Subject: Pocket-sized folding camera quadcopter

Hello,

We sell outdoor toys and want a foldable mini quadcopter drone for children from eight years and for adults who want something to fly in a break. It should live in a jacket pocket, open in seconds and send live video to a phone over WiFi. We expect to sell 200,000 a year.

Folded, it has to fit a 70 x 70 x 35 mm space in our pack. Open, it should take up no more than 110 x 100 mm over the turning propellers, so that it can be flown in a living room on wet days. Please keep it under 30 g.

We need 6 minutes of flight on a charge and a recharge in about an hour. Our charging lead is fixed: USB, 5 V, ending in a two-pin plug with 1.25 mm pitch. Our 2.4 GHz handset is fixed too, and should reach 50 m in the open. The craft must hold its height by itself, because beginners cannot.

A child must be able to fold and open it with the fingers. It must not fold itself in flight, even when a propeller is blocked, and it must not flop open in the pocket. It will be landed hard and dropped; we would like it to survive a 1 m fall on to paving. Propellers will break, so the user must be able to change them. The battery must be out of reach without a tool.

Our aim is a factory cost of 9 US dollars, without handset and lead. Choice of processes and suppliers is yours.

Regards,
Product buying, outdoor toys

# The design

**What the pocket, the air and the pavement ask for**

1. **Mass and lift.** I budget 22 g, but the pieces add up to about 25 g: body 15.2, four arms with motors 8, four rotors 1.8. I load everything with 25 g. Each rotor then hovers at 6.3 g. I want nearly twice that for climbing and gusts, so about 12 g (0.12 N) each.

2. **Loads on an arm.** Lift is small. Landing on one foot is the hard case: a 1 m fall carries 0.025 x 9.81 x 1 = 0.25 J. About the fold axis, a blocked motor twists the arm with its stall torque, 1.1 mN·m, or with 1.1 x 34 / 19 = 2.0 if an obstacle stops the blade's outer tip.

**Four rotors that fit both sizes**

3. **Propeller 38 mm across.** Two 48 mm propellers would fit the 100 mm length, but beside even the 16.5 mm wide tail they need 2 x 48 + 16.5 = 112.5 mm. With 38 mm and rotor centres 60.8 mm across and 48.6 mm along, the craft covers 99 x 87 mm. The discs clear each other by 10.6 mm and the canopy by about 1 mm in plan.

4. **Arms fold level, on upright posts.** Arms that fold downward would put landing and lift loads about the hinge. On an upright post those loads run along the axis, and in free flight mainly motor torque tries to fold the arm. The pivots stand at ±16.5 and ±18.7 mm, with 15 mm from pivot to rotor.

5. **Staggered stowing.** If both arms of a side fold the full 100°, their rotors stand 8.1 mm apart, one behind the other, and blades that lie along the body collide. So the front arm goes to 100° and the rear one to 85°. With the blades 10° off the body's length, their centre lines lie 5.3 mm apart and their widest parts miss each other.

**Power within the price**

6. **Brushed coreless motors, direct drive.** A brushless motor needs six transistors where a brushed one needs one: 24 against 4. The price decides for brushed. The bought motor is 6 x 15 mm with a 0.8 mm shaft. At full throttle it takes about 0.8 A x 0.59 mN·m/A = 0.47 mN·m, against 0.3 rated and 1.1 at stall. Full throttle is therefore for bursts; hovering stays under the rating.

7. **Cell of 200 mAh.** At an average 1.7 A, 6 minutes use 0.17 Ah. Full throttle draws about 3.6 A, or 18C from a 30C cell. Unless its maker permits more, a lithium pouch should get 1C at most, or it may overheat and catch fire. A resistor on the flight board therefore sets the charger to 0.2 A; 0.26 A would fill the cell sooner, but at 1.3C.

**A stack under a low roof**

8. **Cell low, board over it, WiFi on top.** The 17 x 27 x 6.5 mm cell lies on the chassis floor between two foam pads, with 1 mm free for swelling. The flight board is screwed down over it, which puts the battery behind screws. Above that a frame ties the four pivots together and carries the WiFi module by its corners, with air on both faces. The barometer for height hold sits under open-cell foam, out of the propeller wind.

9. **Chassis and frame in ABS, canopy in PP.** ABS is stiff and keeps its size for posts and springs. The canopy carries little, so it gets a 0.8 mm wall in PP, which is lighter, flows well in thin walls and lets the hooks bend.

**An arm that clicks and stays**

10. **The pivot.** A 3 mm post on the chassis carries the arm with 0.1 mm of play. The frame seats on the post's top, and a 1.4 x 6 mm screw clamps frame to post, so tightening does not lock the arm. The shank passes through the post's root. The lower lug is 1.3 mm thick on two knees, each about 4.3 mm deep at the wall.

11. **The detent is part of the chassis wall.** Separate springs would mean 800,000 more pieces a year to buy and place. Instead a tongue, 7.7 mm from root to nib and 2.4 mm high, presses on the arm's notched rim. I estimate 1.8 N/mm. Between notches it is lifted 0.65 mm, so it presses with 0.65 x 1.8 = 1.17 N and, at a friction of 0.3, drags with 1.17 x 0.3 x 4.1 = 1.4 mN·m, more than a stalled motor's torque. Its highest bending stress along the length is 1.17 x 6.2 / (2.4 x 1.03² / 6) = 17 MPa. At the slit's round end I expect about 31, against a yield of about 42. The notch's steep flank raises the torque to fold an open arm to an estimated 5 to 9 mN·m, which is 0.3 to 0.6 N at the pod.

12. **Arm, pod and foot in one PA6 piece.** Nylon is tough, fills 0.7 mm walls and runs well on ABS. The motor is pushed in from above and a snap-on cover holds it. The pod's lower end is the foot, so there is no separate landing gear.

13. **Leads inside.** Each motor's pair climbs a groove in the pod, runs under the cover and round the pivot in a race, then rises into the hollow lug. A loop to the board takes up the folding movement. Heat-shrink tube pinched by the cover, and silicone over the solder joints, take the strain.

14. **Propellers pressed on.** The bore is 0.75 ±0.03 mm on a 0.8 mm shaft, so every one grips by 0.02 to 0.08 mm. It should lever off with about 50 N.

**Making**

- Chassis: ABS, injection moulded; three slides for hook windows, tongue slits and camera port.
- Frame: ABS, injection moulded, no slides.
- Canopy: PP, injection moulded in a polished cavity, two slides behind the hooks.
- Arms (two hands) and covers: PA6, injection moulded, one slide each.
- Propellers (two hands): PA6, injection moulded, no slides.
- Flight board: FR4, 0.8 mm, two layers, etched and reflowed.
- Pads and barometer foam: die cut.
- Bought: motors, cell with plug, camera, WiFi module, switch, sockets, aerial wire, heat-shrink tube, silicone adhesive, and six screws of one size.

At 200,000 a year, and four times that for arms and covers, moulds pay for themselves and snaps save labour.

**Assembly and service**

1. Push the motors into the arms, lay the leads and their tubes, snap on the covers.
2. Put lower pad, camera, cell and upper pad into the chassis; screw down the tested board.
3. Drop the arms on their posts, solder the motor leads, add silicone, plug in the cell.
4. Lay on the frame and drive four pivot screws.
5. Tape down the WiFi module and solder its leads with the switch off.
6. Power up without propellers, snap on the canopy, press on the propellers.

The user changes propellers from outside. For a motor, its propeller, the canopy and the frame come off first, because the cover's inner end lies under the frame.

**Check against the brief**

- Folded 70 x 70 x 35 mm: met with the blades turned along the body. 61 x 57 x 31 mm with them 10° off the length; 66 mm wide if they are left at 28°, but more than 70 beyond about 35°.
- Open 110 x 100 mm: met, 99 x 87 mm.
- Under 30 g: met by the sum, about 25 g; 3 g over my own budget.
- 6 minutes: to be tested. At the estimated average of 1.7 A it uses 85% of the cell, which leaves little for hard flying or an aged cell.
- Your charging lead: provided for, by a two-pin PicoBlade socket of 1.25 mm pitch, flush with the tail, and a charger on the flight board. Whether your plug is of this type, and its polarity, must be checked.
- Recharge in about an hour: to be tested. With 0.2 A, the 0.17 Ah of a 6-minute flight takes 0.17 / 0.2 = 0.85 hours or 51 minutes, and an empty cell 60, plus the taper at the end.
- 50 m range with your handset, video and height hold: provided for, to be tested. We need your handset's radio protocol to match the board to it.
- Folding by hand, and opening in seconds: to be tested, estimated 0.3 to 0.6 N.
- No folding in flight: missed if a blade is blocked close to the shaft, otherwise to be tested. I estimate 5 mN·m or more to fold an open arm, against 2.0 with a blade tip blocked and 2.8 with a blade blocked halfway along, but 1.1 x 19 / 4 = 5.2 with one blocked 4 mm from the shaft. A nib moulded 0.1 mm short still leaves about 3.5. So the tongue or the open notch must be changed to hold more, and the jolt of a rotor stopped at speed has to be worked out.
- Staying shut in the pocket: to be tested; a low ridge should hold with 2.5 to 5 mN·m.
- 1 m fall on to paving: missed if it lands on one foot. I estimate that the lug yields at 28 N; stopping 0.25 J at that force takes 9 mm, which the arm does not give. How hard a landing it bears is not shown; the energy that the arm takes up below 28 N has to be worked out. A heavier lug would cost flight time. Even so, before release the lower lugs, their knees and the arms, beam as well as foot, must be changed so that together they take up the 0.25 J, which drop tests have to prove. It has to be worked out how they share the 9 mm of give, or bear a higher force over a shorter way; the model does not have this change yet.
- Changing propellers: provided for, with a thin lever in the 0.5 mm gap under the hub; the lever is not in the model yet and must be added, and the force is to be tested.
- Battery behind a tool: met, under the screwed board.
- Safe for children from eight: not shown. The propellers run bare at up to 36,000 rpm; their hazard must be assessed against the toy standards, and guards added if these ask for them.
- 200,000 a year: the processes suit it, but cavities, cycle times and soldering labour are still to be worked out.
- 9 dollars: not costed; pieces, moulds and labour must be priced before release. Brushed motors, moulded-in springs, snaps and one screw size serve it.

The WiFi module is bought with a sleep command, because it would otherwise heat up while the craft stands switched on. The controller sends the command after a minute with the motors off.

design.py (build123d, millimetres) builds the pieces and their assembly, and ends with product, the parts list, where each made piece names the folder of its shop programs. Its other words: bodies: what moves as one, the first standing still; joins: how the copies of a body hold; joints: a tree, each at 0 in the pose drawn; after: joints that move first; holds_by: the pair that keeps a setting, or hand, or load; flexible: thin and springy; stops: copies that meet at the end of a range; followers: pushed along until they touch; cables: drawn only; order: each copy with the way it comes from, and how far; show: about six seconds of the product at work; in_place: wound, tied or threaded where it sits; limbs: a latch, tab or flap that bends as part of its piece; yearly: how many are made in a year; spec: the ratings, loads, sizes and flows of such a product; drives: what moves each axis; balances: it walks, flies, swims or balances; tolerances: datums, sizes and fits that matter, by piece. Part 1 of 2:

FILE: design.py
"""Palm-sized folding quadcopter with WiFi camera: four arms fold on upright posts, four coreless motors drive the propellers directly."""
import functools
import math

from build123d import *


# ---- Axes. The nose points to -y; left is +x.
PIVOT_X, PIVOT_Y = 16.5, 18.7
ARM = 15                          # pivot to rotor
OPEN = 22                         # an open arm points this far toward its end of the body
FOLD = 100                        # open stop to inner stop, which one arm of a side reaches alone
STOWED = {-1: FOLD, 1: 85}        # front and rear arms fold in staggered, so that their blades pass side by side
STOWED_BLADES = 10                # and lie this far off the body's length
CORNERS = {"front left": (1, -1), "rear left": (1, 1), "front right": (-1, -1), "rear right": (-1, 1)}
FOLDED = {"front left": 100, "rear left": 73, "front right": 0, "rear right": 0}
BLADES_AT = {"front left": 37, "rear left": 33, "front right": 96, "rear right": 14}

# ---- Body
WALL, BAND_WALL, RIB, DRAFT, LEAST_DRAFT = 0.9, 1.1, 1.1, 1, 0.6
NOSE, TAIL, BODY_HALF, PLAN_R, CORNER_R = -29.5, 30.5, 12.8, 105, 0.8
CANOPY_WALL = 0.8
RIM_TOP, RIM_R = 21.8, 110        # the arched seam between canopy and chassis
BELLY, CREASE, PARTING, SHELF, DECK = 7.4, 16, 16.5, 17.8, 21.5
BELLY_HALF, BELLY_NOSE, BELLY_R = 10.8, -23.8, 1.2
BELLY_TAIL = 27
FLOOR = BELLY + WALL
VENT_L, VENT_W, VENT_X, VENT_Y, VENT_PITCH, VENTS = 5, 1.2, 4.8, 16.4, 2.4, 2
CROWN = [(NOSE, 19.6), (-28, 22), (-24, 25.2), (-16, 27.8), (0, 28.9), (16, 28.2), (24, 26.2), (28.6, 23.8), (TAIL, 20)]
SECTION = [(1, 0), (0.98, 0.35), (0.94, 0.65), (0.85, 0.85), (0.66, 0.95), (0.33, 0.99), (0, 1)]   # shares of half width and height
EYE = {25.5: [(6.9, -25.2), (6.9, -26.3), (8.6, -24.5), (8.1, -23.5)],      # its outline at two heights: the walls spread inward
       19.5: [(4.2, -24.9), (6.8, -26.7), (8.9, -24.6), (8.3, -19.2)]}
HOOK_X, HOOK_W, HOOK_T, HOOK_END, HOOK_CATCH, HOOK_BARB = 11.55, 4, 0.8, 16.2, 17.3, 0.6
HOOK_Y, KEY_X, KEY_Y, KEY_TOP = 1.5, 10, -1.8, 19      # the hooks stand off the middle, and land on two ribs if the canopy is turned round
PINS, PIN_ROOTS, PIN_D = [(6, -14.5), (-6, 14.5)], (27.5, 27.85), 1.6           # canopy pins
SLACK = 0.15                      # behind each catch and round what is only located

# ---- Folding joint
LUG_R, LUG_FLARE, LUG_TOP = 4.2, 18, 24.3
SHELF_FLARE = 10                  # the lower lugs
LUG_DOME = [(0, 0, 0), (0.45, 0.25, 2), (0.8, 1, 7), (1, 2.2, 13)]   # share of the height, inset, loss of flare
FRAME_HALF, FRAME_END = 9, 19.5   # deck between the lugs
FRAME_WINDOWS = [(9, 31, 3), (14, 17, 1.5)]       # the WiFi module rests on its corners only, with air on both faces
SCREW_D, SCREW_L, HEAD_D, HEAD_H = 1.4, 6, 2.7, 1.16                            # the shank runs through the post's root
PILOT_D, CLEAR_D, RECESS_D, RECESS_LIP, SCREW_SEAT = 1.1, 1.6, 3, 0.3, 22.8
POST_D, POST_TOP, POST_TAPER, POST_FILLET, PLAY = 3, 22, 0.04, 0.3, 0.1
BOSS_D, BOSS_BOTTOM = 4.6, 21.2   # the frame's boss takes the top of the post
ROOT_R, RACE_IN, RACE_OUT, RACE_Z, RACE_SPAN = 4.1, 2.15, 3, 19.6, 120          # the leads turn with the arm in a walled race
LID_IN, LID_END, COLLAR_R = 2.4, 0.8, 3.6     # the cover's fork roofs the race, and a collar walls the rest of the root
KNEES, KNEE_H = [((9.6, 20.05), (18.5, 20.6)), ((10.6, 12.2), (19, 17.6))], 4.6  # two knees under each lower lug, from the wall outward
STOP_IN, STOP_OUT, STOP_TOP, STOP_AT, STOP_SPAN = 2.5, 4.1, 19.3, 38, 90        # curved stop on each lower lug

# ---- Detent: a level tongue of the chassis wall, whose nib runs on the rim of the arm's root
TONGUE_ROOT, TONGUE_END, TONGUE_IN, TONGUE_OUT, TONGUE_TOP = 11, 19.4, 11.55, 12.5, 21.2
TONGUE_TURN = 12.5                # its outer face turns toward the pivot here, clear of the slit's round end
SLIT, SLIT_END = 1, 16.8          # a slide forms the slit under the tongue, as far as the post lets it pass
NIB_W, NIB_R, NIB_SLOPE, PRELOAD, NOTCH = 1.3, 0.3, 62, 0.15, 0.5
NIB_AT = 180 + OPEN               # from the open arm, in the sense of folding
# Fold angle and depth of the rim under the nib. The steep flank at 3 degrees is climbed only when an open arm is folded; the low ridge at 79 keeps a stowed arm in.
NOTCHES = [[(-12, 0), (-3, NOTCH), (3, NOTCH), (6.3, 0)],
           [(54, 0), (71, NOTCH), (74.5, NOTCH), (79, 0.18), (83.5, NOTCH), (93, NOTCH), (103, NOTCH), (109, 0)]]

# ---- Arm, pod and cover
ARM_BOTTOM, ARM_TOP, BEAM_W, THIN = SHELF + PLAY, 20.7, 4.6, 0.7
POD_R, POD_LOW_R, POD_LOW, POD_TOP = 3.9, 3.75, 7.3, 23.8
SHOULDER_R, SHOULDER_Z, HEEL_R, HEEL_Z = 3.35, 5.4, 2.8, 3.9      # the pod steps down to its foot
FOOT_R, FOOT_H = 1.3, 3.3
PIP_R, POD_FLOOR = 0.75, 4.4      # a pip backs the motor's end cap when the propeller is pressed on
GRIP, GRIP_SPAN = 0.1, 14         # the ribs' interference on the can, and their arc
WINDOW_W, WINDOW_H, WINDOW_Z = 1.8, 2, 10.4
CHANNEL_W, CHANNEL_Z, DUCT_W, DUCT_REACH, GROOVE_W, GROOVE_END = 1.6, 19.3, 3, 4.9, 1.4, 6.1   # the leads' way
TUBE_AT, TUBE_D, TUBE_BORE, TUBE_L, TUBE_PINCH = 6.8, 1.4, 1.05, 2, 0.2         # heat-shrink tube on each pair
HOOD_W, HOOD_REACH, HOOD_WALL, NOTCH_W, NOTCH_H = 3.6, 5.9, 0.8, 2.6, 2.1
LATCH_W, LATCH_T, LATCH_END, LATCH_CATCH, LATCH_SLOT = 4.4, 0.65, 15.4, 16.4, 3.6
BARB_W, BARB_H, BARB_R = 1.8, 1.4, 4.3

# ---- Motor: 615 coreless, 0.8 mm shaft
MOTOR_D, MOTOR_L, SHAFT_D, SHAFT_OUT, MOTOR_Z = 6, 15, 0.8, 4.8, 8
CAN_BORE, CAN_FRONT, SLEEVE_D, SLEEVE_END, BUSH_D, BUSH_L = 5.4, 0.4, 2.2, 4.2, 1.6, 1.2
MAGNET_D, COIL_D, COIL_WALL, COMMUTATOR_D, END_CAP_L = 4.2, 5.1, 0.3, 1.5, 2.4

# ---- Propeller
PROP_R, CHORD, WIDEST_AT, PITCH, ROOT_ANGLE, CAMBER = 19, 6.1, 10, 21, 32, 0.04
BLADE_T, TIP_T, TRAILING_T = 0.78, 0.6, 0.3      # thick enough to fill
AEROFOIL = [(0.025, 0.42), (0.1, 0.77), (0.3, 1), (0.55, 0.96), (0.8, 0.74)]    # shares of chord and thickness, from the round nose back
BLADE_Z, HUB_R, HUB_BOTTOM, HUB_TOP = 28.9, 1.55, 24.3, 30.8
HUB_BORE, HUB_BAND, HUB_GRIP = 0.75, 0.03, 2.3

# ---- Electrics
CELL_W, CELL_L, CELL_T = 17, 27, 6.5      # a 25 mm pouch with its protection strip; 1 mm stays free above it for swelling
CELL_Y, CELL_PLAY = 1, 0.5
PAD_W, PAD_L, PAD_T, PAD_R = 14, 22, 0.5, 1.5
BOARD_Z, BOARD_T, BOARD_HALF, BOARD_NOSE, BOARD_TAIL = 16.8, 0.8, 9.6, -26.5, 29.05
BOARD_TOP = BOARD_Z + BOARD_T
BOARD_SCREWS, BOARD_HOLE_D = [(0, -16.3), (-0.5, 21.4)], 1.8
REST_Y = 7
MOTOR_PAD_Y, MOTOR_PLUS_X, MOTOR_MINUS_X = 15.5, 7.7, 5.4
GLUE_L, GLUE_W, GLUE_H = 4.2, 1.9, 0.8                       # a spot of glue takes the strain off each motor's solder joints
CELL_SOCKET_AT, CELL_SOCKET_SIZE, CELL_PITCH = (0, 15.55), (6.6, 4.5, 1.4), 1.2     # Molex Pico-EZmate 78171, four ways
PLUG_SIZE, PLUG_GRIP, PLUG_Y, PLUG_Z, CELL_LEAD_D = (5.6, 3.5, 1.25), 0.04, 0.27, 0.3, 0.7
CAMERA_PADS = [(-6.4, -21), (-4.2, -21), (4.2, -21), (6.4, -21)]     # supply, ground, serial from the module, serial to it
AERIAL_PAD, AERIAL_L = (-4.9, 4.6), 31
SWITCH_AT, SWITCH_SIZE, SWITCH_TRAVEL, KNOB_W, KNOB_OUT = (-1.4, 26.7), (6.7, 2.6, 1.4), 1.5, 1.3, 3      # on the PCM12 land pattern; the knob stands 0.8 out of the tail
SWITCH_PEGS, NAIL_W, NAIL_TOP = [(-1.5, 0.33), (1.5, 0.33)], 7, 19.6
SOCKET_AT, SOCKET_SIZE, SOCKET_PITCH = (4.4, 26.05), (4.25, 5.5, 3.5), 1.25    # Molex PicoBlade 53048; its mouth is flush with the tail
LENS_Y, LENS_Z, LENS_BLOCK, LENS_DEEP, LENS_D, LENS_OUT = -22.6, 12.9, 6, 2.6, 4, 2
WIFI_W, WIFI_L, WIFI_T, SHIELD_T = 13, 22, 0.8, 1.2
FOAM_AT, FOAM_W, FOAM_T, FOAM_R = (4.2, 0), 5, 3, 1       # open-cell wind shield as cut; the barometer presses 1 into it
LEAD_D = 0.45

UP = (Align.CENTER, Align.CENTER, Align.MIN)
DOWN = (Align.CENTER, Align.CENTER, Align.MAX)
OUT = (Align.MIN, Align.CENTER)


def polar(r, angle):
    return r * math.cos(math.radians(angle)), r * math.sin(math.radians(angle))


def hand(corner):
    """+1 where the arm folds anticlockwise and the propeller turns clockwise, seen from above; -1 on the other diagonal."""
    return -math.prod(CORNERS[corner])


def lug_place(corner):
    """On the pivot, with x along the open arm."""
    sx, sy = CORNERS[corner]
    return Location((sx * PIVOT_X, sy * PIVOT_Y, 0), (0, 0, (0 if sx > 0 else 180) - hand(corner) * OPEN))


def arm_place(corner):
    return lug_place(corner) * Rot(0, 0, hand(corner) * FOLDED[corner])


def motor_place(corner):
    return arm_place(corner) * Pos(ARM, 0, MOTOR_Z)


def prop_place(corner):
    return Location((*tuple(motor_place(corner).position)[:2], 0), (0, 0, BLADES_AT[corner]))


def half_width(y, most=BODY_HALF):
    return most - PLAN_R + math.sqrt(PLAN_R**2 - y**2)


def rim_z(y):
    return RIM_TOP - RIM_R + math.sqrt(RIM_R**2 - y**2)


def turned(*profile):
    """A piece of revolution from (radius, height) corners."""
    with BuildPart() as part:
        with BuildSketch(Plane.XZ):
            Polygon(*profile, align=None)
        revolve(axis=Axis.Z)
    return part.part


def sector(r0, r1, start, end):
    with BuildSketch() as sketch:
        with BuildLine():
            inner = CenterArc((0, 0), r0, start, end - start)
            outer = CenterArc((0, 0), r1, start, end - start)
            Line(inner @ 0, outer @ 0)
            Line(inner @ 1, outer @ 1)
        make_face()
    return sketch.sketch


def tooth(radius, slope, width, length):
    """A wedge with its rounded tip on the origin, pointing along x; its flanks rise at slope."""
    apex, flank = radius / math.cos(math.radians(slope)) - radius, width / 2 * math.tan(math.radians(slope))
    with BuildSketch() as sketch:
        Polygon((apex, 0), (apex - flank, width / 2), (-length, width / 2), (-length, -width / 2), (apex - flank, -width / 2), align=None)
        fillet(sketch.vertices().sort_by(Axis.X)[-1], radius)
    return sketch.sketch


def plan(z, half, nose, tail, corner):
    """The body's outline at one height: two arcs between square ends."""
    with BuildSketch(Plane.XY.offset(z)) as sketch:
        with BuildLine():
            left, right = (ThreePointArc((s * half_width(nose, half), nose), (s * half, 0), (s * half_width(tail, half), tail)) for s in (1, -1))
            Line(left @ 0, right @ 0)
            Line(left @ 1, right @ 1)
        make_face()
        fillet(sketch.vertices(), corner)
    return sketch.sketch


def band(z, grow, corner=CORNER_R):
    return plan(z, BODY_HALF + grow, NOSE - grow, TAIL + grow, corner)


@functools.cache
def hull():
    """The outside of the chassis: an upright band over a faceted belly."""
    slope = math.tan(math.radians(LEAST_DRAFT))
    widest = slope * (RIM_TOP - PARTING)
    with BuildPart() as part:
        loft([plan(BELLY, BELLY_HALF, BELLY_NOSE, BELLY_TAIL, 2 * BELLY_R), band(CREASE, widest - 2 * slope * (PARTING - CREASE)), band(PARTING, widest), band(RIM_TOP + 0.2, 0)], ruled=True)
        fillet(part.faces().sort_by(Axis.Z)[0].edges(), BELLY_R)
    return part.part


@functools.cache
def hull_room():
    with BuildPart() as part:
        loft([plan(FLOOR, BELLY_HALF - 0.75, BELLY_NOSE + 0.55, BELLY_TAIL - 0.65, 1.6), band(CREASE + 0.1, -BAND_WALL - 0.055, 0.4), band(DECK + 1, 0.01 - BAND_WALL, 0.4)], ruled=True)
        fillet(part.faces().sort_by(Axis.Z)[0].edges(), 0.4)
    return part.part


@functools.cache
def under_rim():
    """All that lies under the seam."""
    reach = 45
    with BuildPart() as part:
        with BuildSketch(Plane.YZ):
            with BuildLine():
                arch = ThreePointArc(*[(y, rim_z(y)) for y in (-reach, 0, reach)])
                Polyline(arch @ 0, (-reach, -10), (reach, -10), arch @ 1)
            make_face()
        extrude(amount=reach, both=True)
    return part.part


def lug_outline(grow=0.0, flare=LUG_FLARE):
    """The four lugs and the deck between them."""
    pivot, x, y = Vector(PIVOT_X, PIVOT_Y), FRAME_HALF + grow, FRAME_END + grow
    mid_side, tip, end_side = (pivot + polar(LUG_R + grow, a) for a in (OPEN + flare - 90, OPEN, OPEN + 90))
    waist = (x, mid_side.Y - (mid_side.X - x) * math.tan(math.radians(OPEN + flare)))
    neck = (end_side.X - (end_side.Y - y) / math.tan(math.radians(OPEN)), y)
    with BuildSketch() as lugs:
        with BuildLine():
            FilletPolyline((x, 0), waist, mid_side, radius=2.5 - grow)
            ThreePointArc(mid_side, tip, end_side)
            FilletPolyline(end_side, neck, (0, y), radius=2.5 - grow)
            mirror(about=Plane.YZ)
            mirror(about=Plane.XZ)
        make_face()
    with BuildSketch() as sketch:
        Rectangle(4 * PIVOT_X, 4 * PIVOT_Y)
        add(lugs.sketch, mode=Mode.INTERSECT)
    return sketch.sketch


@functools.cache
def frame_body(grow=0.0, below=0.0):
    """The frame's domed outside, grown or shrunk all round, and carried on below the deck."""
    with BuildPart() as part:
        for share, inset, loss in LUG_DOME:
            with BuildSketch(Plane.XY.offset(DECK + share * (LUG_TOP + grow - DECK))):
                add(lug_outline(grow - inset * (1 + min(grow, 0) / 4), LUG_FLARE - loss))
        loft()
        if below:
            loft([lug_outline(grow + below * math.tan(math.radians(3))).moved(Pos(0, 0, DECK - below)), lug_outline(grow).moved(Pos(0, 0, DECK))])
    return part.part


@functools.cache
def canopy_body(wall=0.0):
    """The canopy's outside, or the room inside it, lofted under the crown line; it reaches a little under the seam."""
    crown, count = Edge.make_spline([Vector(0, y, z) for y, z in CROWN]), 31
    shares = SECTION + [(-x, z) for x, z in SECTION[-2::-1]]
    steps = [0, 2.4, 4.6, 6.4, 8.8, 12.8, 16.8]
    steps += [2 * steps[-1] - s for s in steps[-2::-1]]
    sections = []
    for k in range(count):
        way = crown.tangent_at(k / (count - 1))
        top = crown.position_at(k / (count - 1)) + Vector(0, way.Z, -way.Y) * wall
        half, base = half_width(top.Y) - wall, rim_z(top.Y) - 0.2 - wall / 2
        arch = Edge.make_spline([Vector(x * half, top.Y, base + z * (top.Z - base)) for x, z in shares], parameters=steps)
        sections.append(Wire([arch, Edge.make_line(arch @ 1, arch @ 0)]))
    return Solid.make_loft(sections)


@functools.cache
def canopy_windows():
    """Two eyes over the front lamps."""
    with BuildPart() as part:
        for z, corners in EYE.items():
            with BuildSketch(Plane.XY.offset(z)):
                Polygon(*corners, align=None)
        loft(ruled=True)
        mirror(about=Plane.YZ)
    return part.part


@functools.cache
def canopy_notches():
    """Scallops for the lugs, and the notch for the switch's knob."""
    with BuildPart() as part:
        add(frame_body(SLACK, 4))
        with BuildSketch(Plane.XY.offset(CREASE)), Locations((SWITCH_AT[0], TAIL)):
            Rectangle(NAIL_W, 4)
        extrude(amount=NAIL_TOP - CREASE, taper=3)
    return part.part


@functools.cache
def canopy_fittings():
    """Two hooks and two pins under the roof."""
    inner = HOOK_X - HOOK_T
    with BuildPart() as part:
        with BuildSketch(Plane.XZ):
            Polygon((inner + 0.1, HOOK_END), (HOOK_X - 0.1, HOOK_END), (HOOK_X + HOOK_BARB, HOOK_CATCH - 0.3), (HOOK_X + HOOK_BARB, HOOK_CATCH), (HOOK_X, HOOK_CATCH),
                    (HOOK_X + 0.05, RIM_TOP), (HOOK_X + 0.85, RIM_TOP), (HOOK_X + 0.65, 24), (HOOK_X + 0.3, 25.7), (inner - 0.1, 27.4), align=None)
        extrude(amount=HOOK_W, both=True)
        with BuildSketch(Plane.XY.offset(HOOK_END)), Locations((HOOK_X, HOOK_Y)):
            Rectangle(6, HOOK_W)
        extrude(amount=12, taper=-DRAFT, mode=Mode.INTERSECT)
        mirror(about=Plane.YZ)
        for at, root in zip(PINS, PIN_ROOTS):
            with Locations(at):
                add(turned((0, LUG_TOP - 1.3), (PIN_D / 2 - 0.3, LUG_TOP - 1.3), (PIN_D / 2, LUG_TOP - 0.9), (PIN_D / 2 + 0.05, root), (0, root)))
    return part.part


def make_canopy():
    with BuildPart() as canopy:
        add(canopy_body())
        add(canopy_body(CANOPY_WALL), mode=Mode.SUBTRACT)
        add(under_rim(), mode=Mode.SUBTRACT)
        add(canopy_notches(), mode=Mode.SUBTRACT)
        add(canopy_windows(), mode=Mode.SUBTRACT)
        add(canopy_fittings())
    return canopy.part


@functools.cache
def frame_room():
    """The frame's hollow underside."""
    return frame_body(-WALL, 1)


@functools.cache
def frame_bosses():
    """A boss under each lug, with a socket that seats on the post."""
    socket = POST_D / 2 - POST_TAPER + PLAY / 2
    with BuildPart() as bosses:
        with Locations(*[lug_place(c) for c in CORNERS]):
            add(turned((socket + 0.2, BOSS_BOTTOM), (BOSS_D / 2 - 0.05, BOSS_BOTTOM), (BOSS_D / 2, LUG_TOP - 0.7), (0, LUG_TOP - 0.7), (0, POST_TOP), (socket, POST_TOP), (socket + 0.01, BOSS_BOTTOM + 0.2)))
    return bosses.part


@functools.cache
def frame_holes():
    lip = RECESS_D / 2 + 0.08
    with BuildPart() as holes:
        with Locations(*[lug_place(c) for c in CORNERS]):
            add(turned((0, POST_TOP), (CLEAR_D / 2, POST_TOP), (CLEAR_D / 2, SCREW_SEAT), (RECESS_D / 2, SCREW_SEAT), (lip, LUG_TOP - RECESS_LIP), (lip + RECESS_LIP + 0.5, LUG_TOP + 0.5), (0, LUG_TOP + 0.5)))
        with BuildSketch(Plane.XY.offset(LUG_TOP - WALL - 0.5)):  # the window, and holes for the canopy's pins
            for width, length, corner in FRAME_WINDOWS:
                RectangleRounded(width, length, corner)
            with Locations(*PINS):
                Circle(PIN_D / 2 + SLACK)
        extrude(amount=WALL + 0.8, taper=-3)
    return holes.part


def make_frame():
    with BuildPart() as frame:
        add(frame_body())
        add(frame_room(), mode=Mode.SUBTRACT)
        add(frame_bosses())
        add(frame_holes(), mode=Mode.SUBTRACT)
    return frame.part


@functools.cache
def chassis_side_holes():
    """Windows for the canopy's hooks, slits under the tongues and the camera's port, each with the way that its slide draws."""
    holes = {}
    for way, side in (("+X", 1), ("-X", -1)):
        with BuildPart() as windows:
            with BuildSketch(Plane.YZ.offset(side * (HOOK_X - 0.4))), Locations((HOOK_Y, (HOOK_CATCH + HOOK_END) / 2)):
                RectangleRounded(HOOK_W + 0.6, HOOK_CATCH - HOOK_END + 2 * SLACK, 0.2)
            extrude(amount=2, dir=(side, 0, 0), taper=-1)
            with BuildSketch(Plane.YZ.offset(side * KEY_X)) as slit:
                with Locations(((TONGUE_ROOT + SLIT_END) / 2, SHELF + SLIT / 2)):
                    Rectangle(SLIT_END - TONGUE_ROOT, SLIT + 0.04)
                fillet(slit.vertices().group_by(Axis.X)[0], 0.45)
                mirror(about=Plane.YZ)
            extrude(amount=PIVOT_X + LUG_R + 1 - KEY_X, dir=(side, 0, 0), taper=-LEAST_DRAFT)
        holes[way] = windows.part
    with BuildPart() as port:
        with Locations(Location((0, LENS_Y - LENS_OUT + 0.5, LENS_Z), (90, 0, 0))):
            Cone(LENS_D / 2 + 0.1, LENS_D / 2 + 0.7, 6, align=UP)
    return holes | {"-Y": port.part}


@functools.cache
def chassis_knees():
    with BuildPart() as knees:
        for start, end in KNEES:
            way = Vector(end) - Vector(start)
            for depth, length in ((0, way.length), (KNEE_H, 0.1)):
                with BuildSketch(Plane((*start, PARTING - depth), way, (0, 0, 1))):
                    Rectangle(length, RIB - 2 * depth * math.tan(math.radians(LEAST_DRAFT)), align=OUT)
            loft(ruled=True)
        mirror(about=Plane.YZ)
        mirror(about=Plane.XZ)
    return knees.part


@functools.cache
def chassis_tongues():
    """The four detent springs. Each bends straight away from its pivot, and takes the rim's drag along its length."""
    bottom, wall, tip = SHELF + SLIT, half_width(TONGUE_ROOT), PIVOT_X - ROOT_R + NOTCH + PRELOAD
    with BuildPart() as tongues:
        with BuildSketch(Plane.XY.offset(bottom)):
            Polygon((wall - BAND_WALL + 0.1, TONGUE_ROOT - 0.5), (wall, TONGUE_ROOT - 0.5), (wall - 0.05, TONGUE_TURN), (TONGUE_OUT, SLIT_END), (TONGUE_OUT, TONGUE_END),
                    (TONGUE_IN, TONGUE_END), (TONGUE_IN, SLIT_END), (wall - BAND_WALL - 0.07, TONGUE_ROOT + 0.6), align=None)
        extrude(amount=TONGUE_TOP - bottom)
        for z, back in ((bottom, 0), (ARM_TOP, 0), (TONGUE_TOP, NOTCH)):  # the nib, with a lead-in for the arm
            with BuildSketch(Plane.XY.offset(z)), Locations((tip - back, PIVOT_Y)):
                add(tooth(NIB_R, NIB_SLOPE, NIB_W, 0.9))
        loft(ruled=True)
        mirror(about=Plane.YZ)
        mirror(about=Plane.XZ)
    return tongues.part


@functools.cache
def chassis_nib_holes():
    """A small hole in each lower lug, through which the mould forms the underside of the nib."""
    with BuildPart() as holes:
        with BuildSketch(Plane.XY.offset(SHELF + SLIT)), Locations((TONGUE_IN - 0.02, SLIT_END - 0.05)):
            RectangleRounded(1.6, TONGUE_END - SLIT_END + 0.12, 0.05, align=Align.MIN)
        extrude(amount=PARTING - SHELF - SLIT, taper=-1.5)
        mirror(about=Plane.YZ)
        mirror(about=Plane.XZ)
    return holes.part


def post():
    top = POST_D / 2 - POST_TAPER
    with BuildPart() as part:
        with BuildSketch(Plane.XZ):
            with BuildLine():
                root = RadiusArc((POST_D / 2 + POST_FILLET, SHELF), (POST_D / 2, SHELF + POST_FILLET), POST_FILLET)
                Polyline(root @ 1, (top, POST_TOP - 0.2), (top - 0.15, POST_TOP), (0, POST_TOP), (0, SHELF), root @ 0)
            make_face()
        revolve(axis=Axis.Z)
    return part.part


@functools.cache
def chassis_shell():
    lugs = [lug_place(c) for c in CORNERS]
    with BuildPart() as shelves:
        with BuildSketch(Plane.XY.offset(PARTING)):
            add(lug_outline(flare=SHELF_FLARE))
        extrude(amount=SHELF - PARTING, taper=2)
    with BuildPart() as stands:  # rests for the board, ribs round the cell, the camera's pocket
        with BuildSketch(Plane.XY.offset(BOARD_Z)):
            with Locations(*[(s * (CELL_W / 2 + CELL_PLAY + 2.5), y) for s in (1, -1) for y in (-REST_Y, REST_Y)]):
                Rectangle(5, RIB)
            with Locations(*BOARD_SCREWS):
                Circle(POST_D / 2)
        extrude(amount=BELLY - BOARD_Z, taper=-LEAST_DRAFT)
        with BuildSketch(Plane.XY.offset(KEY_TOP)), Locations(*[(s * (KEY_X + 1.5), KEY_Y) for s in (1, -1)]):
            Rectangle(3, RIB)
        extrude(amount=BELLY - KEY_TOP, taper=-LEAST_DRAFT)
        with BuildSketch(Plane.XY.offset(FLOOR + 2.5)), Locations(*[(0, CELL_Y + s * (CELL_L / 2 + CELL_PLAY + RIB / 2)) for s in (1, -1)]):
            Rectangle(4, RIB)
        extrude(amount=-3, taper=-DRAFT)
        with BuildSketch(Plane.XY.offset(LENS_Z - 1)), Locations((0, LENS_Y + LENS_DEEP / 2)):
            Rectangle(LENS_BLOCK + 2 * (SLACK + RIB), LENS_DEEP + 2 * (SLACK + RIB))
            Rectangle(LENS_BLOCK + 2 * SLACK, LENS_DEEP + 2 * SLACK, mode=Mode.SUBTRACT)
            Rectangle(LENS_D + 0.6, 8, mode=Mode.SUBTRACT)
        extrude(amount=BELLY - LENS_Z, taper=-LEAST_DRAFT)
        with Locations((0, LENS_Y + LENS_DEEP / 2, LENS_Z - LENS_BLOCK / 2)):
            Box(LENS_BLOCK + 1, RIB, 2, align=DOWN)
    with BuildPart() as room:
        add(hull_room())
        add(stands.part, mode=Mode.SUBTRACT)
    with BuildPart() as kept:  # the wall rises to the frame under each lug
        with BuildSketch(Plane.XY.offset(PARTING)):
            add(lug_outline(0.05))
        extrude(amount=DECK - PARTING, taper=DRAFT)
        add(under_rim())
    with BuildPart() as bays:  # room for the tongues to bend
        with BuildSketch(Plane.XY.offset(SHELF)), Locations((FRAME_HALF, TONGUE_ROOT + 0.6)):
            Rectangle(5, TONGUE_END - TONGUE_ROOT - 0.5, align=Align.MIN)
        extrude(amount=5, taper=-DRAFT)
        mirror(about=Plane.YZ)
        mirror(about=Plane.XZ)
    with BuildPart() as chassis:
        add(hull())
        add(kept.part, mode=Mode.INTERSECT)
        add(shelves.part)
        add(chassis_knees())
        add(room.part, mode=Mode.SUBTRACT)
        add(bays.part, mode=Mode.SUBTRACT)
        add(chassis_nib_holes(), mode=Mode.SUBTRACT)
        add(chassis_tongues())
        with BuildSketch(Plane.XY.offset(SHELF)):  # stops
            for c in CORNERS:
                with Locations(lug_place(c)):
                    add(sector(STOP_IN, STOP_OUT, *sorted(-hand(c) * a for a in (STOP_AT, STOP_AT + STOP_SPAN))))
        extrude(amount=STOP_TOP - SHELF, dir=(0, 0, 1))
        with Locations(*lugs):  # pivot posts
            add(post())
        with Locations(*[p * Pos(0, 0, POST_TOP) for p in lugs]):
            Cone(PILOT_D / 2 - 0.05, PILOT_D / 2, POST_TOP - PARTING, align=DOWN, mode=Mode.SUBTRACT)
        with Locations(*[(x, y, BOARD_Z) for x, y in BOARD_SCREWS]):
            Cone(PILOT_D / 2 - 0.06, PILOT_D / 2, SCREW_L, align=DOWN, mode=Mode.SUBTRACT)
        with BuildSketch(Plane.XY.offset(BELLY)):  # vents at both ends of the cell
            with GridLocations(2 * VENT_X, 2 * VENT_Y, 2, 2), GridLocations(0, VENT_PITCH, 1, VENTS):
                SlotOverall(VENT_L, VENT_W)
        extrude(amount=FLOOR + 0.05 - BELLY, taper=-2, mode=Mode.SUBTRACT)
        with BuildSketch(Plane.XY.offset(BOARD_Z - SOCKET_SIZE[2] - 0.3)), Locations((SOCKET_AT[0], TAIL)):  # notch for the charging socket
            Rectangle(SOCKET_SIZE[0] + 0.6, 7)
        extrude(amount=6, taper=-DRAFT, mode=Mode.SUBTRACT)
    return chassis.part


def make_chassis():
    with BuildPart() as chassis:
        add(chassis_shell())
        add(list(chassis_side_holes().values()), mode=Mode.SUBTRACT)
    return chassis.part


def pod_bore():
    """Room for the can between four ribs that grip it, a ledge for its rim, a pip for its end cap, and room round that for the leads."""
    seat = (MOTOR_D - GRIP) / 2
    with BuildPart() as bore:
        add(turned((0, MOTOR_Z), (PIP_R, MOTOR_Z), (PIP_R + 0.05, POD_FLOOR), (HEEL_R - 1, POD_FLOOR), (HEEL_R - THIN, GROOVE_END - 0.2), (2.65, GROOVE_END + 0.2), (2.7, MOTOR_Z),
                   (POD_LOW_R - THIN + 0.03, MOTOR_Z), (POD_R - THIN + 0.02, ARM_TOP), (0, ARM_TOP)))
        with BuildSketch(Plane.XZ):
            Polygon((seat, MOTOR_Z), (POD_R, MOTOR_Z), (POD_R, ARM_TOP - 0.5), (seat + 0.4, ARM_TOP - 0.5), (seat, ARM_TOP - 1.5), align=None)
        rib = revolve(axis=Axis.Z, revolution_arc=GRIP_SPAN, mode=Mode.PRIVATE)
        with PolarLocations(0, 4, 45 - GRIP_SPAN / 2):
            add(rib, mode=Mode.SUBTRACT)
    return bore.part.moved(Pos(ARM, 0, 0))


def pivot_bore():
    """It tapers like the post, and its lead-in clears the post's fillet."""
    bore = (POST_D + PLAY) / 2
    return turned((0, ARM_BOTTOM), (bore + POST_FILLET, ARM_BOTTOM), (bore, ARM_BOTTOM + POST_FILLET), (bore - POST_TAPER, POST_TOP), (0, POST_TOP))


def arm(turn):
    """Root, beam, pod and foot in one; turn is its hand."""
    pod_plane = Plane.XZ.shift_origin((ARM, 0, 0))
    pod_axis = Axis((ARM, 0, 0), (0, 0, 1))
    with BuildPart() as part:
        with BuildSketch(Plane.XY.offset(ARM_BOTTOM)) as rim:
            Circle(ROOT_R)
            for notch in NOTCHES:  # for the detent's nib
                corners = [(notch[0][0], -1), *notch, (notch[-1][0], -1)]
                Polygon(*[polar(ROOT_R - depth, turn * (NIB_AT - fold)) for fold, depth in corners][::turn], align=None, mode=Mode.SUBTRACT)
            with Locations((0, turn * (POD_R + 0.5))):  # a flat sinks the gate's scar
                Rectangle(4, 1, mode=Mode.SUBTRACT)
            fillet([v for v in rim.vertices() if v.X < 0 and math.hypot(v.X, v.Y) > ROOT_R - NOTCH + 0.1], 0.2)
        extrude(amount=ARM_TOP - ARM_BOTTOM)
        with BuildSketch(Plane.YZ) as beam:
            Polygon((-BEAM_W / 2 + 0.1, ARM_BOTTOM), (BEAM_W / 2 - 0.1, ARM_BOTTOM), (BEAM_W / 2, ARM_TOP), (-BEAM_W / 2, ARM_TOP), align=None)
            fillet(beam.vertices().group_by(Axis.Y)[0], 1)
        extrude(amount=ARM)
        with BuildSketch(pod_plane):
            with BuildLine():
                Polyline((0, 0), (0, ARM_TOP), (POD_R, ARM_TOP), (POD_LOW_R, POD_LOW))
                TangentArc((POD_LOW_R, POD_LOW), (SHOULDER_R, SHOULDER_Z), tangent=(POD_LOW_R - POD_R, POD_LOW - ARM_TOP))
                Polyline((SHOULDER_R, SHOULDER_Z), (HEEL_R, SHOULDER_Z - 0.25), (HEEL_R - 0.45, HEEL_Z), (FOOT_R + 0.05, FOOT_H), (FOOT_R, 1))
                TangentArc((FOOT_R, 1), (0.35, 0), tangent=(-0.05, 1 - FOOT_H))
                Line((0.35, 0), (0, 0))
            make_face()
        revolve(axis=pod_axis)
        with BuildPart() as duct:
            with BuildSketch(Plane.XY.offset(ARM_TOP)), Locations((ARM - DUCT_REACH + 2.5, 0)):
                SlotOverall(5, DUCT_W)
            extrude(amount=GROOVE_END - WALL - ARM_TOP, taper=0.6)
            fillet(duct.edges().group_by(Axis.Z)[0], 1)
        add(pod_bore(), mode=Mode.SUBTRACT)
        with BuildSketch(Plane.XY.offset(ARM_TOP)), Locations((ARM - DUCT_REACH + THIN + 1.5, 0)):
            RectangleRounded(3, GROOVE_W, 0.4)
        extrude(amount=GROOVE_END + 0.1 - ARM_TOP, taper=0.5, mode=Mode.SUBTRACT)
        half, mouth = CHANNEL_W / 2, ROOT_R + 0.8
        with BuildSketch(Plane.XY.offset(ARM_TOP)), Locations((mouth, 0)):  # channel for the leads
            Rectangle(ARM - DUCT_REACH + 1.2 - mouth, CHANNEL_W, align=OUT)
        extrude(amount=ARM_TOP - CHANNEL_Z, dir=(0, 0, -1), mode=Mode.SUBTRACT)
        with BuildSketch(Plane.XY.offset(ARM_TOP)):  # race, and the bend that leads into it
            add(sector(RACE_IN, RACE_OUT, *sorted((turn * 10, turn * RACE_SPAN))))
            corners = [(mouth, -half), (mouth, half), (ROOT_R - 0.4, half), polar(RACE_OUT - 0.1, 48), polar(RACE_IN + 0.05, 10), (ROOT_R - 0.4, -half / 2)]
            Polygon(*[(x, turn * y) for x, y in corners][::turn], align=None)
        extrude(amount=ARM_TOP - RACE_Z, dir=(0, 0, -1), mode=Mode.SUBTRACT)
        with BuildSketch(Plane.XY.offset(ARM_TOP)):  # collar
            add(sector(RACE_OUT, COLLAR_R - 0.02, 82, 360 - 82))
        extrude(amount=DECK - PLAY - ARM_TOP)
        with Locations((0, 0, ARM_TOP)):  # hub
            Cylinder(RACE_IN, BOSS_BOTTOM - PLAY - ARM_TOP, align=UP)
        add(pivot_bore(), mode=Mode.SUBTRACT)
        with BuildSketch(Plane.XZ.rotated((0, 0, -turn * STOP_AT))):  # the ends of this step meet the stop
            core, roof = STOP_IN - SLACK, STOP_TOP + SLACK
            Polygon((core, SHELF), (ROOT_R + 0.25, SHELF), (ROOT_R + 0.25, roof + 0.25), (ROOT_R, roof + 0.25), (ROOT_R - 0.3, roof), (core, roof), align=None)
        revolve(axis=Axis((0, 0, 0), (0, 0, -turn)), revolution_arc=STOP_SPAN + FOLD, mode=Mode.SUBTRACT)
        with BuildSketch(pod_plane):  # barb for the cover's latch
            Polygon((POD_LOW_R - 0.2, LATCH_CATCH), (BARB_R, LATCH_CATCH), (BARB_R, LATCH_CATCH + 0.3), (POD_LOW_R - 0.05, LATCH_CATCH + BARB_H), (POD_LOW_R - 0.2, LATCH_CATCH + BARB_H), align=None)
        extrude(amount=BARB_W / 2, both=True)
        with BuildSketch(Plane.YZ.offset(ARM + 2.5)), Locations((0, WINDOW_Z)):
            RectangleRounded(WINDOW_W, WINDOW_H, 0.2)
        extrude(amount=2, mode=Mode.SUBTRACT)
    return part.part


def make_arm_a():
    return arm(1)


def make_arm_b():
    return arm(-1)


def make_arm_cover():
    pod_plane = Plane.XZ.shift_origin((ARM, 0, 0))
    with BuildPart() as cover:
        with Locations((ARM, 0, ARM_TOP)):
            Cone(POD_R, POD_R - 0.06, POD_TOP - ARM_TOP, align=UP)
        fillet(cover.edges().group_by(Axis.Z)[-1], 1.1)
        with BuildPart() as hood:
            with BuildSketch(Plane.XY.offset(ARM_TOP)), Locations((ARM - HOOD_REACH / 2, 0)):
                SlotOverall(HOOD_REACH, HOOD_W)
            extrude(amount=POD_TOP - 0.2 - ARM_TOP, taper=2)
            fillet(hood.edges().group_by(Axis.Z)[-1], 0.8)
        with BuildPart() as strip:  # closes the channel; its forked end closes the race, and lies under the frame's lug
            with BuildSketch(Plane.XY.offset(ARM_TOP)):
                Rectangle(ARM, BEAM_W, align=OUT)
            extrude(amount=THIN)
            fillet(strip.edges().filter_by(Axis.X).group_by(Axis.Z)[-1], 0.4)
            with Locations((0, 0, ARM_TOP)):
                Cylinder(ROOT_R, THIN, align=UP)
                Cylinder(LID_IN, 3, mode=Mode.SUBTRACT)
            split(bisect_by=Plane.YZ.offset(LID_END))
            with Locations((TUBE_AT, 0, ARM_TOP)):  # this rib pinches the leads' sleeve
                Box(THIN, CHANNEL_W - 2 * PLAY, ARM_TOP - CHANNEL_Z - TUBE_D + TUBE_PINCH, align=DOWN)
        with BuildPart():  # latch
            with BuildSketch(pod_plane):
                Polygon((POD_R - 0.4, ARM_TOP), (POD_R + 0.02, ARM_TOP), (POD_R + 0.07, LATCH_END + 0.4), (POD_R + 0.3, LATCH_END), (POD_R + LATCH_T - 0.03, LATCH_END),
                        (POD_R + LATCH_T + 0.02, ARM_TOP), (POD_R + LATCH_T - 0.03, POD_TOP - 1.6), (POD_R - 0.4, POD_TOP - 0.7), align=None)
            revolve(axis=Axis((ARM, 0, 0), (0, 0, 1)))
            with BuildSketch(Plane.YZ.offset(ARM)):
                Polygon((LATCH_W / 2 - 0.3, LATCH_END), (LATCH_W / 2, ARM_TOP), (LATCH_W / 2 - 0.2, POD_TOP), (0.2 - LATCH_W / 2, POD_TOP), (-LATCH_W / 2, ARM_TOP), (0.3 - LATCH_W / 2, LATCH_END), align=None)
            extrude(amount=6, mode=Mode.INTERSECT)
            with Locations((ARM + POD_R, 0, LATCH_CATCH - SLACK)):
                Box(3, BARB_W + 2 * SLACK, LATCH_SLOT, align=UP, mode=Mode.SUBTRACT)
        with Locations((ARM, 0, ARM_TOP)):
            Cone(MOTOR_D / 2 + SLACK, MOTOR_D / 2 + PLAY, MOTOR_Z + MOTOR_L + PLAY - ARM_TOP, align=UP, mode=Mode.SUBTRACT)
            Cylinder(SHAFT_D, 5, align=UP, mode=Mode.SUBTRACT)
            Box(NOTCH_W, 3 * POD_R, NOTCH_H, align=UP, mode=Mode.SUBTRACT)
        with BuildSketch(Plane.XY.offset(ARM_TOP)), Locations((ARM - HOOD_REACH / 2, 0)):
            SlotOverall(HOOD_REACH - 2 * HOOD_WALL, HOOD_W - 2 * HOOD_WALL)
        extrude(amount=POD_TOP - 0.2 - HOOD_WALL - ARM_TOP, mode=Mode.SUBTRACT)
    return cover.part


def blade_stations():
    """Radius, chord and blade angle from inside the hub to the tip."""
    root, count = 0.8, 12
    for k in range(count + 1):
        r = root + (PROP_R - root) * math.sin(math.pi / 2 * k / count * 0.94) / math.sin(math.pi / 2 * 0.94)
        reach = WIDEST_AT - 0.2 if r < WIDEST_AT else PROP_R - WIDEST_AT + 0.15
        helix = math.degrees(math.atan(PITCH / (2 * math.pi * r)))
        yield r, CHORD * math.sqrt(1 - ((r - WIDEST_AT) / reach) ** 2), (helix**-6 + ROOT_ANGLE**-6) ** (-1 / 6)


def camber_point(r, chord, angle, turn, share):
    """A point of a blade's mean line, at a share of the chord from the leading edge."""
    y, z = polar(chord * (0.5 - share), angle)
    return Vector(r, -turn * y, BLADE_Z + z + 4 * CAMBER * chord * share * (1 - share))


def propeller(turn):
    sections = []
    for r, chord, angle in blade_stations():
        thickest = TIP_T + (BLADE_T - TIP_T) * math.sqrt(chord / CHORD)
        rows = [*((share, part * thickest) for share, part in AEROFOIL), (1, TRAILING_T)]
        rows = [*rows[::-1], (0, 0), *((share, -t) for share, t in rows)]
        steps = [math.copysign(math.sqrt(share), -t) for share, t in rows]
        skin = Edge.make_spline([camber_point(r, chord, angle, turn, share) + Vector(0, 0, t / 2) for share, t in rows], parameters=steps)
        sections.append(Wire([skin, Edge.make_line(skin @ 1, skin @ 0)]))
    blade, seat = Solid.make_loft(sections), MOTOR_Z + MOTOR_L + SHAFT_OUT
    with BuildPart() as part:
        with BuildSketch(Plane.XZ) as hub:
            Polygon((0, HUB_TOP), (0, seat), (HUB_BORE / 2, seat), (HUB_BORE / 2, seat - HUB_GRIP), (HUB_BORE / 2 + 0.25, HUB_BOTTOM),
                    (HUB_R - 0.1, HUB_BOTTOM), (HUB_R, BLADE_Z - 1), (HUB_R, HUB_TOP), align=None)
            fillet(hub.vertices().group_by(Axis.Y)[-1].sort_by(Axis.X)[-1], 1)
        revolve(axis=Axis.Z)
        with PolarLocations(0, 2):
            add(blade)
    return part.part


def make_propeller_cw():
    return propeller(1)


def make_propeller_ccw():
    return propeller(-1)


def make_motor_can():
    return turned((CAN_BORE / 2, 0), (MOTOR_D / 2, 0), (MOTOR_D / 2, MOTOR_L - 0.3), (MOTOR_D / 2 - 0.3, MOTOR_L), (BUSH_D / 2, MOTOR_L), (BUSH_D / 2, SLEEVE_END),
                  (SLEEVE_D / 2, SLEEVE_END), (SLEEVE_D / 2, MOTOR_L - CAN_FRONT), (CAN_BORE / 2, MOTOR_L - CAN_FRONT))


def make_motor_magnet():
    return turned((SLEEVE_D / 2, SLEEVE_END), (MAGNET_D / 2, SLEEVE_END), (MAGNET_D / 2, MOTOR_L - CAN_FRONT), (SLEEVE_D / 2, MOTOR_L - CAN_FRONT))


def make_motor_bush():
    return turned((SHAFT_D / 2 + 0.015, 0), (BUSH_D / 2, 0), (BUSH_D / 2, BUSH_L), (SHAFT_D / 2 + 0.015, BUSH_L))


def make_motor_end_cap():
    with BuildPart() as cap:
        add(turned((0, 0), (CAN_BORE / 2, 0), (CAN_BORE / 2, END_CAP_L), (2, END_CAP_L), (2, 0.8), (0, 0.8)))
        with Locations((0, 0, 1.8)), PolarLocations(COMMUTATOR_D / 2 + 0.11, 2), Locations((0, 0.7, 0)):  # brushes
            Box(0.2, 2.6, 0.5)
    return cap.part


def make_motor_armature():
    shaft, top = SHAFT_D / 2, MOTOR_L + SHAFT_OUT
    return turned((0, 0.85), (shaft, 0.85), (shaft, 1.2), (COMMUTATOR_D / 2, 1.2), (COMMUTATOR_D / 2, END_CAP_L + 0.5), (COIL_D / 2, END_CAP_L + 0.5), (COIL_D / 2, MOTOR_L - 1.2),
                  (COIL_D / 2 - COIL_WALL, MOTOR_L - 1.2), (COIL_D / 2 - COIL_WALL, END_CAP_L + 1.1), (COMMUTATOR_D / 2, END_CAP_L + 1.1), (COMMUTATOR_D / 2, SLEEVE_END - 0.05),
                  (shaft, SLEEVE_END - 0.05), (shaft, top - 0.15), (shaft - 0.15, top), (0, top))


def make_screw():
    """Pan-head thread-forming screw with a cross recess, size 00."""
    with BuildPart() as screw:
        add(turned((0, -SCREW_L), (0.15, -SCREW_L), (SCREW_D / 2, 0.8 * SCREW_D - SCREW_L), (SCREW_D / 2, 0), (HEAD_D / 2, 0), (HEAD_D / 2, HEAD_H), (0, HEAD_H)))
        fillet(screw.edges().group_by(Axis.Z)[-1], 0.55)
        with BuildSketch(Plane.XZ):
            Polygon((-0.8, HEAD_H), (-0.25, 0.35), (0.25, 0.35), (0.8, HEAD_H), align=None)
        slot = extrude(amount=0.18, both=True, mode=Mode.PRIVATE)
        add([slot, slot.rotate(Axis.Z, 90)], mode=Mode.SUBTRACT)
    return screw.part


def board_outline():
    half = [(2.4, LENS_Y + LENS_DEEP + 1), (2.4, BOARD_NOSE), (7.6, BOARD_NOSE), (BOARD_HALF, -MOTOR_PAD_Y + 1), (BOARD_HALF, MOTOR_PAD_Y - 1), (7.1, BOARD_TAIL)]
    return half + [(-x, y) for x, y in half[::-1]]


def board_holes():
    """Place and diameter of each hole that something other than a via goes through."""
    motors = [(sx * x, sy * MOTOR_PAD_Y) for sx, sy in CORNERS.values() for x in (MOTOR_PLUS_X, MOTOR_MINUS_X)]
    socket = [(SOCKET_AT[0] + s * SOCKET_PITCH / 2, SOCKET_AT[1]) for s in (1, -1)]
    return ([(p, BOARD_HOLE_D) for p in BOARD_SCREWS] + [(p, 0.6) for p in motors + CAMERA_PADS + [AERIAL_PAD]] + [(p, 0.5) for p in socket]
            + [((SWITCH_AT[0] + x, SWITCH_AT[1] + y), 0.9) for x, y in SWITCH_PEGS])


def board_blank():
    with BuildSketch() as blank:
        Polygon(*board_outline(), align=None)
        fillet(blank.vertices(), 1)
    return blank.sketch


def make_flight_board():
    with BuildPart() as board:
        extrude(board_blank(), amount=BOARD_T, dir=(0, 0, 1))
        for at, d in board_holes():
            with Locations(at):
                Hole(d / 2)
    return board.part


def make_aerial():
    """A quarter wave of stiff insulated wire, bent along the board. It is soldered from above and ends inside its hole, clear of the cell."""
    rise, bend, sunk = 2.6, 1.5, 0.5
    with BuildPart() as aerial:
        with BuildLine(Plane.YZ) as path:
            FilletPolyline((0, -sunk), (0, rise), (rise - AERIAL_L, rise), radius=bend)
        with BuildSketch(Plane.XY.offset(-sunk)):
            Circle(0.25)
        sweep(path=path.line)
    return aerial.part


def make_lead_sleeve():
    with BuildPart() as sleeve:
        with BuildSketch(Plane.YZ):
            Circle(TUBE_D / 2)
            Circle(TUBE_BORE / 2, mode=Mode.SUBTRACT)
        extrude(amount=TUBE_L / 2, both=True)
    return sleeve.part


def make_cell():
    with BuildPart() as cell:
        Box(CELL_W, CELL_L, CELL_T, align=UP)
        fillet(cell.edges().filter_by(Axis.Y), 1.5)
        chamfer(cell.faces().filter_by(Axis.Y).edges(), 0.5)
    return cell.part


def make_cell_socket():
    """A shallow tray, entered from above; the leads leave through the gap in its rear wall, which keys the plug."""
    width, depth, height = CELL_SOCKET_SIZE
    with BuildPart() as socket:
        with Locations((0, PLUG_Y, 0)):
            Box(width, depth, height, align=UP)
        with Locations((0, PLUG_Y, PLUG_Z)):
            Box(*PLUG_SIZE, align=UP, mode=Mode.SUBTRACT)
            Box(4 * CELL_PITCH, depth, height, align=(Align.CENTER, Align.MIN, Align.MIN), mode=Mode.SUBTRACT)
    return socket.part


def make_cell_plug():
    with BuildPart() as plug:
        with Locations((0, PLUG_Y, PLUG_Z)):
            Box(PLUG_SIZE[0] + PLUG_GRIP, *PLUG_SIZE[1:], align=UP)
            Box(4 * CELL_PITCH, CELL_SOCKET_SIZE[1] / 2, PLUG_SIZE[2], align=(Align.CENTER, Align.MIN, Align.MIN))
    return plug.part


def make_glue_spot():
    with BuildPart() as spot:
        with BuildSketch():
            SlotOverall(GLUE_L, GLUE_W)
        extrude(amount=GLUE_H)
        fillet(spot.edges().group_by(Axis.Z)[-1], 0.5)
        with GridLocations(MOTOR_PLUS_X - MOTOR_MINUS_X, 0, 2, 1):
            Hole(LEAD_D / 2 + 0.01)
    return spot.part


def make_cell_pad():
    with BuildPart() as pad:
        with BuildSketch():
            RectangleRounded(PAD_W, PAD_L, PAD_R)
        extrude(amount=PAD_T)
    return pad.part


def make_barometer_foam():
    with BuildPart() as foam:
        with BuildSketch():
            RectangleRounded(FOAM_W, FOAM_W, FOAM_R)
        extrude(amount=FOAM_T)
    return foam.part


def make_camera():
    with BuildPart() as camera:
        with BuildSketch(Plane.XZ):
            RectangleRounded(LENS_BLOCK, LENS_BLOCK, 0.3)
        extrude(amount=-LENS_DEEP)
        with BuildSketch(Plane.XZ):
            Circle(LENS_D / 2)
        extrude(amount=LENS_OUT)
        with Locations(Location((0, -LENS_OUT, 0), (-90, 0, 0))):
            Cone(1.4, 0.6, 0.5, align=UP, mode=Mode.SUBTRACT)
    return camera.part


def make_wifi_module():
    """A small board with its shield, the tail's connector and a memory chip."""
    with BuildPart() as module:
        with BuildSketch():
            RectangleRounded(WIFI_W, WIFI_L, 1)
        extrude(amount=WIFI_T)
        with Locations((0, -0.5, WIFI_T)):
            Box(WIFI_W - 2, 10, SHIELD_T, align=UP)
        with Locations((0, 2 - WIFI_L / 2, WIFI_T)):
            Box(7, 3, 1, align=UP)
        with Locations((1.5, WIFI_L / 2 - 3.5, WIFI_T)):
            Box(5, 4, 0.9, align=UP)
    return module.part

def make_switch_body():
    width, depth, height = SWITCH_SIZE
    with BuildPart() as body:
        with Locations((0, 0.3, 0)):
            Box(width, depth, height, align=UP)
        with Locations(*SWITCH_PEGS):
            Cylinder(0.375, 0.5, align=DOWN)
        with Locations((0, 0.8, height / 2)):
            Box(SWITCH_TRAVEL + 2.4, 1, 1, mode=Mode.SUBTRACT)
            with Locations((0, 0.6, 0)):
                Box(SWITCH_TRAVEL + KNOB_W + 0.2, 1, 0.9, mode=Mode.SUBTRACT)
    return body.part


def make_switch_slider():
    with BuildPart() as slider:
        with Locations((0, 0.8, SWITCH_SIZE[2] / 2)):
            Box(2.4, 0.9, 0.9)
            Box(KNOB_W, 0.8 + KNOB_OUT, 0.8, align=(Align.CENTER, Align.MIN, Align.CENTER))
    return slider.part


def make_charging_socket():
    """Molex PicoBlade, two pins at 1.25; it hangs under z = 0 with its mouth toward +y."""
    width, depth, height = SOCKET_SIZE
    with BuildPart() as socket:
        with Locations((0, depth / 2 - 1.05, 0)):
            Box(width, depth, height, align=DOWN)
        with Locations((0, depth - 2.6, -height / 2)):
            Box(width - 0.9, 3.2, height - 1, mode=Mode.SUBTRACT)
        with Locations((-SOCKET_PITCH / 2, 0, 0), (SOCKET_PITCH / 2, 0, 0)):
            Box(0.3, 0.3, 1.6, align=UP)
            with Locations((0, 2.2, -height / 2)):
                Box(0.3, 2.6, 0.6)
    return socket.part


if __name__ == "__main__":
    arms, props = {1: make_arm_a(), -1: make_arm_b()}, {1: make_propeller_cw(), -1: make_propeller_ccw()}
    cover, screw, pad, sleeve, spot = make_arm_cover(), make_screw(), make_cell_pad(), make_lead_sleeve(), make_glue_spot()
    can, magnet, bush, end_cap, armature = make_motor_can(), make_motor_magnet(), make_motor_bush(), make_motor_end_cap(), make_motor_armature()
    assembly = Compound(children=[
        Location((0, 0, 0)) * make_chassis(),  # Chassis-1
        Location((0, 0, 0)) * make_frame(),  # Frame-1
        Location((0, 0, 0)) * make_canopy(),  # Canopy-1
        *[arm_place(c) * arms[1] for c in CORNERS if hand(c) > 0],  # Arm A
        *[arm_place(c) * arms[-1] for c in CORNERS if hand(c) < 0],  # Arm B
        *[arm_place(c) * cover for c in CORNERS],  # Arm cover
        *[prop_place(c) * props[1] for c in CORNERS if hand(c) > 0],  # Propeller CW
        *[prop_place(c) * props[-1] for c in CORNERS if hand(c) < 0],  # Propeller CCW
        *[motor_place(c) * can for c in CORNERS],  # Motor can
        *[motor_place(c) * magnet for c in CORNERS],  # Motor magnet
        *[motor_place(c) * Pos(0, 0, z) * bush for c in CORNERS for z in (SLEEVE_END, MOTOR_L - BUSH_L)],  # Motor bush
        *[motor_place(c) * end_cap for c in CORNERS],  # Motor end cap
        *[motor_place(c) * armature for c in CORNERS],  # Motor armature
        *[lug_place(c) * Pos(0, 0, SCREW_SEAT) * screw for c in CORNERS],  # Pivot screw
        *[Location((x, y, BOARD_TOP)) * screw for x, y in BOARD_SCREWS],  # Board screw
        Location((0, 0, BOARD_Z)) * make_flight_board(),  # Flight board-1
        *[Location((0, CELL_Y, z)) * pad for z in (FLOOR, FLOOR + PAD_T + CELL_T)],  # Cell pad
        *[arm_place(c) * Pos(TUBE_AT, 0, CHANNEL_Z + TUBE_D / 2) * sleeve for c in CORNERS],  # Lead sleeve
        *[Location((sx * (MOTOR_PLUS_X + MOTOR_MINUS_X) / 2, sy * MOTOR_PAD_Y, BOARD_TOP)) * spot for sx, sy in CORNERS.values()],  # Glue spot
        Location((0, CELL_Y, FLOOR + PAD_T)) * make_cell(),  # Cell-1
        Location((*CELL_SOCKET_AT, BOARD_TOP)) * make_cell_socket(),  # Cell socket-1
        Location((*CELL_SOCKET_AT, BOARD_TOP)) * make_cell_plug(),  # Cell plug-1
        Location((0, LENS_Y, LENS_Z)) * make_camera(),  # Camera-1
        Location((0, 0, LUG_TOP)) * make_wifi_module(),  # WiFi module-1
        Location((*FOAM_AT, BOARD_TOP)) * make_barometer_foam(),  # Barometer foam-1
        Location((*SWITCH_AT, BOARD_TOP)) * make_switch_body(),  # Switch body-1
        Location((SWITCH_AT[0] + SWITCH_TRAVEL / 2, SWITCH_AT[1], BOARD_TOP)) * make_switch_slider(),  # Switch slider-1
        Location((*SOCKET_AT, BOARD_Z)) * make_charging_socket(),  # Charging socket-1
        Location((*AERIAL_PAD, BOARD_TOP), (0, 0, 4)) * make_aerial(),  # Aerial-1
    ])


def placed(place, *point):
    return (place * Pos(*point)).position


def cable(d, finish, points):
    """A cable through (body, point) pairs; at each point it heads along the arc through that point and its neighbours."""
    spots = [Vector(p) for _, p in points]
    ways = [b - a for a, b in zip(spots, spots[1:])]
    heads = [h.normalized() for h in (ways[0], *(a / a.length**2 + b / b.length**2 for a, b in zip(ways, ways[1:])), ways[-1])]
    return {"d": d, "finish": finish, "through": [[on, [round(v, 2) for v in p], [round(v, 3) for v in h]] for (on, _), p, h in zip(points, spots, heads)]}


def motor_lead(corner, plus):
    """From the end cap up the pod's groove, along the arm and round the hub, all under the cover; then up into the hollow lug, and through a bight to the board.

    The lead turns with the arm, and leaves it on the body's side of the post at every angle: folding swings it and changes its span by up to 2.6 mm.
    """
    turn, side, (sx, sy), fold = hand(corner), 1 if plus else -1, CORNERS[corner], FOLDED[corner]
    duct, level = ARM - MOTOR_D / 2 - 0.55, CHANNEL_Z + (TUBE_D - side * (LEAD_D + 0.02)) / 2
    race, y, low, bend = (RACE_IN + RACE_OUT) / 2 + 0.02, side * 0.26, level + 0.1, 3 * LEAD_D + 0.05
    in_pod = [(ARM - 0.6, 4.8 * y, MOTOR_Z), (ARM - 1, 3.7 * y, MOTOR_Z - 1.05), (ARM - 2, 1.6 * y, MOTOR_Z - 1.5), (duct + 0.45, y, MOTOR_Z - 1.05), (duct, y, MOTOR_Z),
              (duct, y, MOTOR_Z + 1.5), (duct, y, level - 3), (duct, y, level - 1.45), (duct - 0.42, y, level - 0.42), (duct - 1.45, y / 2, level)]
    in_beam = [*[(TUBE_AT + k * TUBE_L, 0, level) for k in (1, 0.5, -0.5)], (ROOT_R + 0.6, 0, low), (ROOT_R - 0.7, turn * 0.4, low)]
    out = RACE_SPAN - (6 if plus else 18)
    in_race = [(*polar(race, turn * a), z) for a, z in [(42, low), (58, low), *((out - math.degrees(bend * (1 - math.sin(t)) / race), low + bend * (1 - math.cos(t))) for t in (0, math.pi / 4, math.pi / 2))]]
    high = DECK + (1.05 if plus else 1.5)
    start, aim = Vector(polar(race, turn * (out + fold))), Vector(-6, -turn * side * 0.3)
    in_lug = [(*tuple(start + (aim - start).normalized() * far)[:2], z) for far, z in ((0.42, high - 0.42), (bend, high), (3.2, high))]
    x, far, under = MOTOR_PLUS_X if plus else MOTOR_MINUS_X, MOTOR_PAD_Y - bend, BOARD_TOP + GLUE_H + bend
    bight = [(x + 1.9, MOTOR_PAD_Y + 1.3, high), (x + 0.4, MOTOR_PAD_Y + 0.1, (high + under) / 2 + bend), *[(x, far - dy, under + bend + dz) for dz, dy in (polar(bend, a) for a in range(0, 181, 45))],
             *[(x, far + dy, under - bend + dz) for dz, dy in (polar(bend, a) for a in (45, 90))], (x, MOTOR_PAD_Y, BOARD_TOP - 0.3)]
    colour = {(1, True): "red", (1, False): "blue", (-1, True): "white", (-1, False): "black"}[turn, plus]
    return cable(LEAD_D, f"{colour} plastic", [(f"{corner} arm", placed(arm_place(corner), *p)) for p in in_pod + in_beam + in_race]
                 + [("body", placed(lug_place(corner), *p)) for p in in_lug] + [("body", (sx * x, sy * y, z)) for x, y, z in bight])


def body_cable(d, finish, *points):
    return cable(d, finish, [("body", p) for p in points])
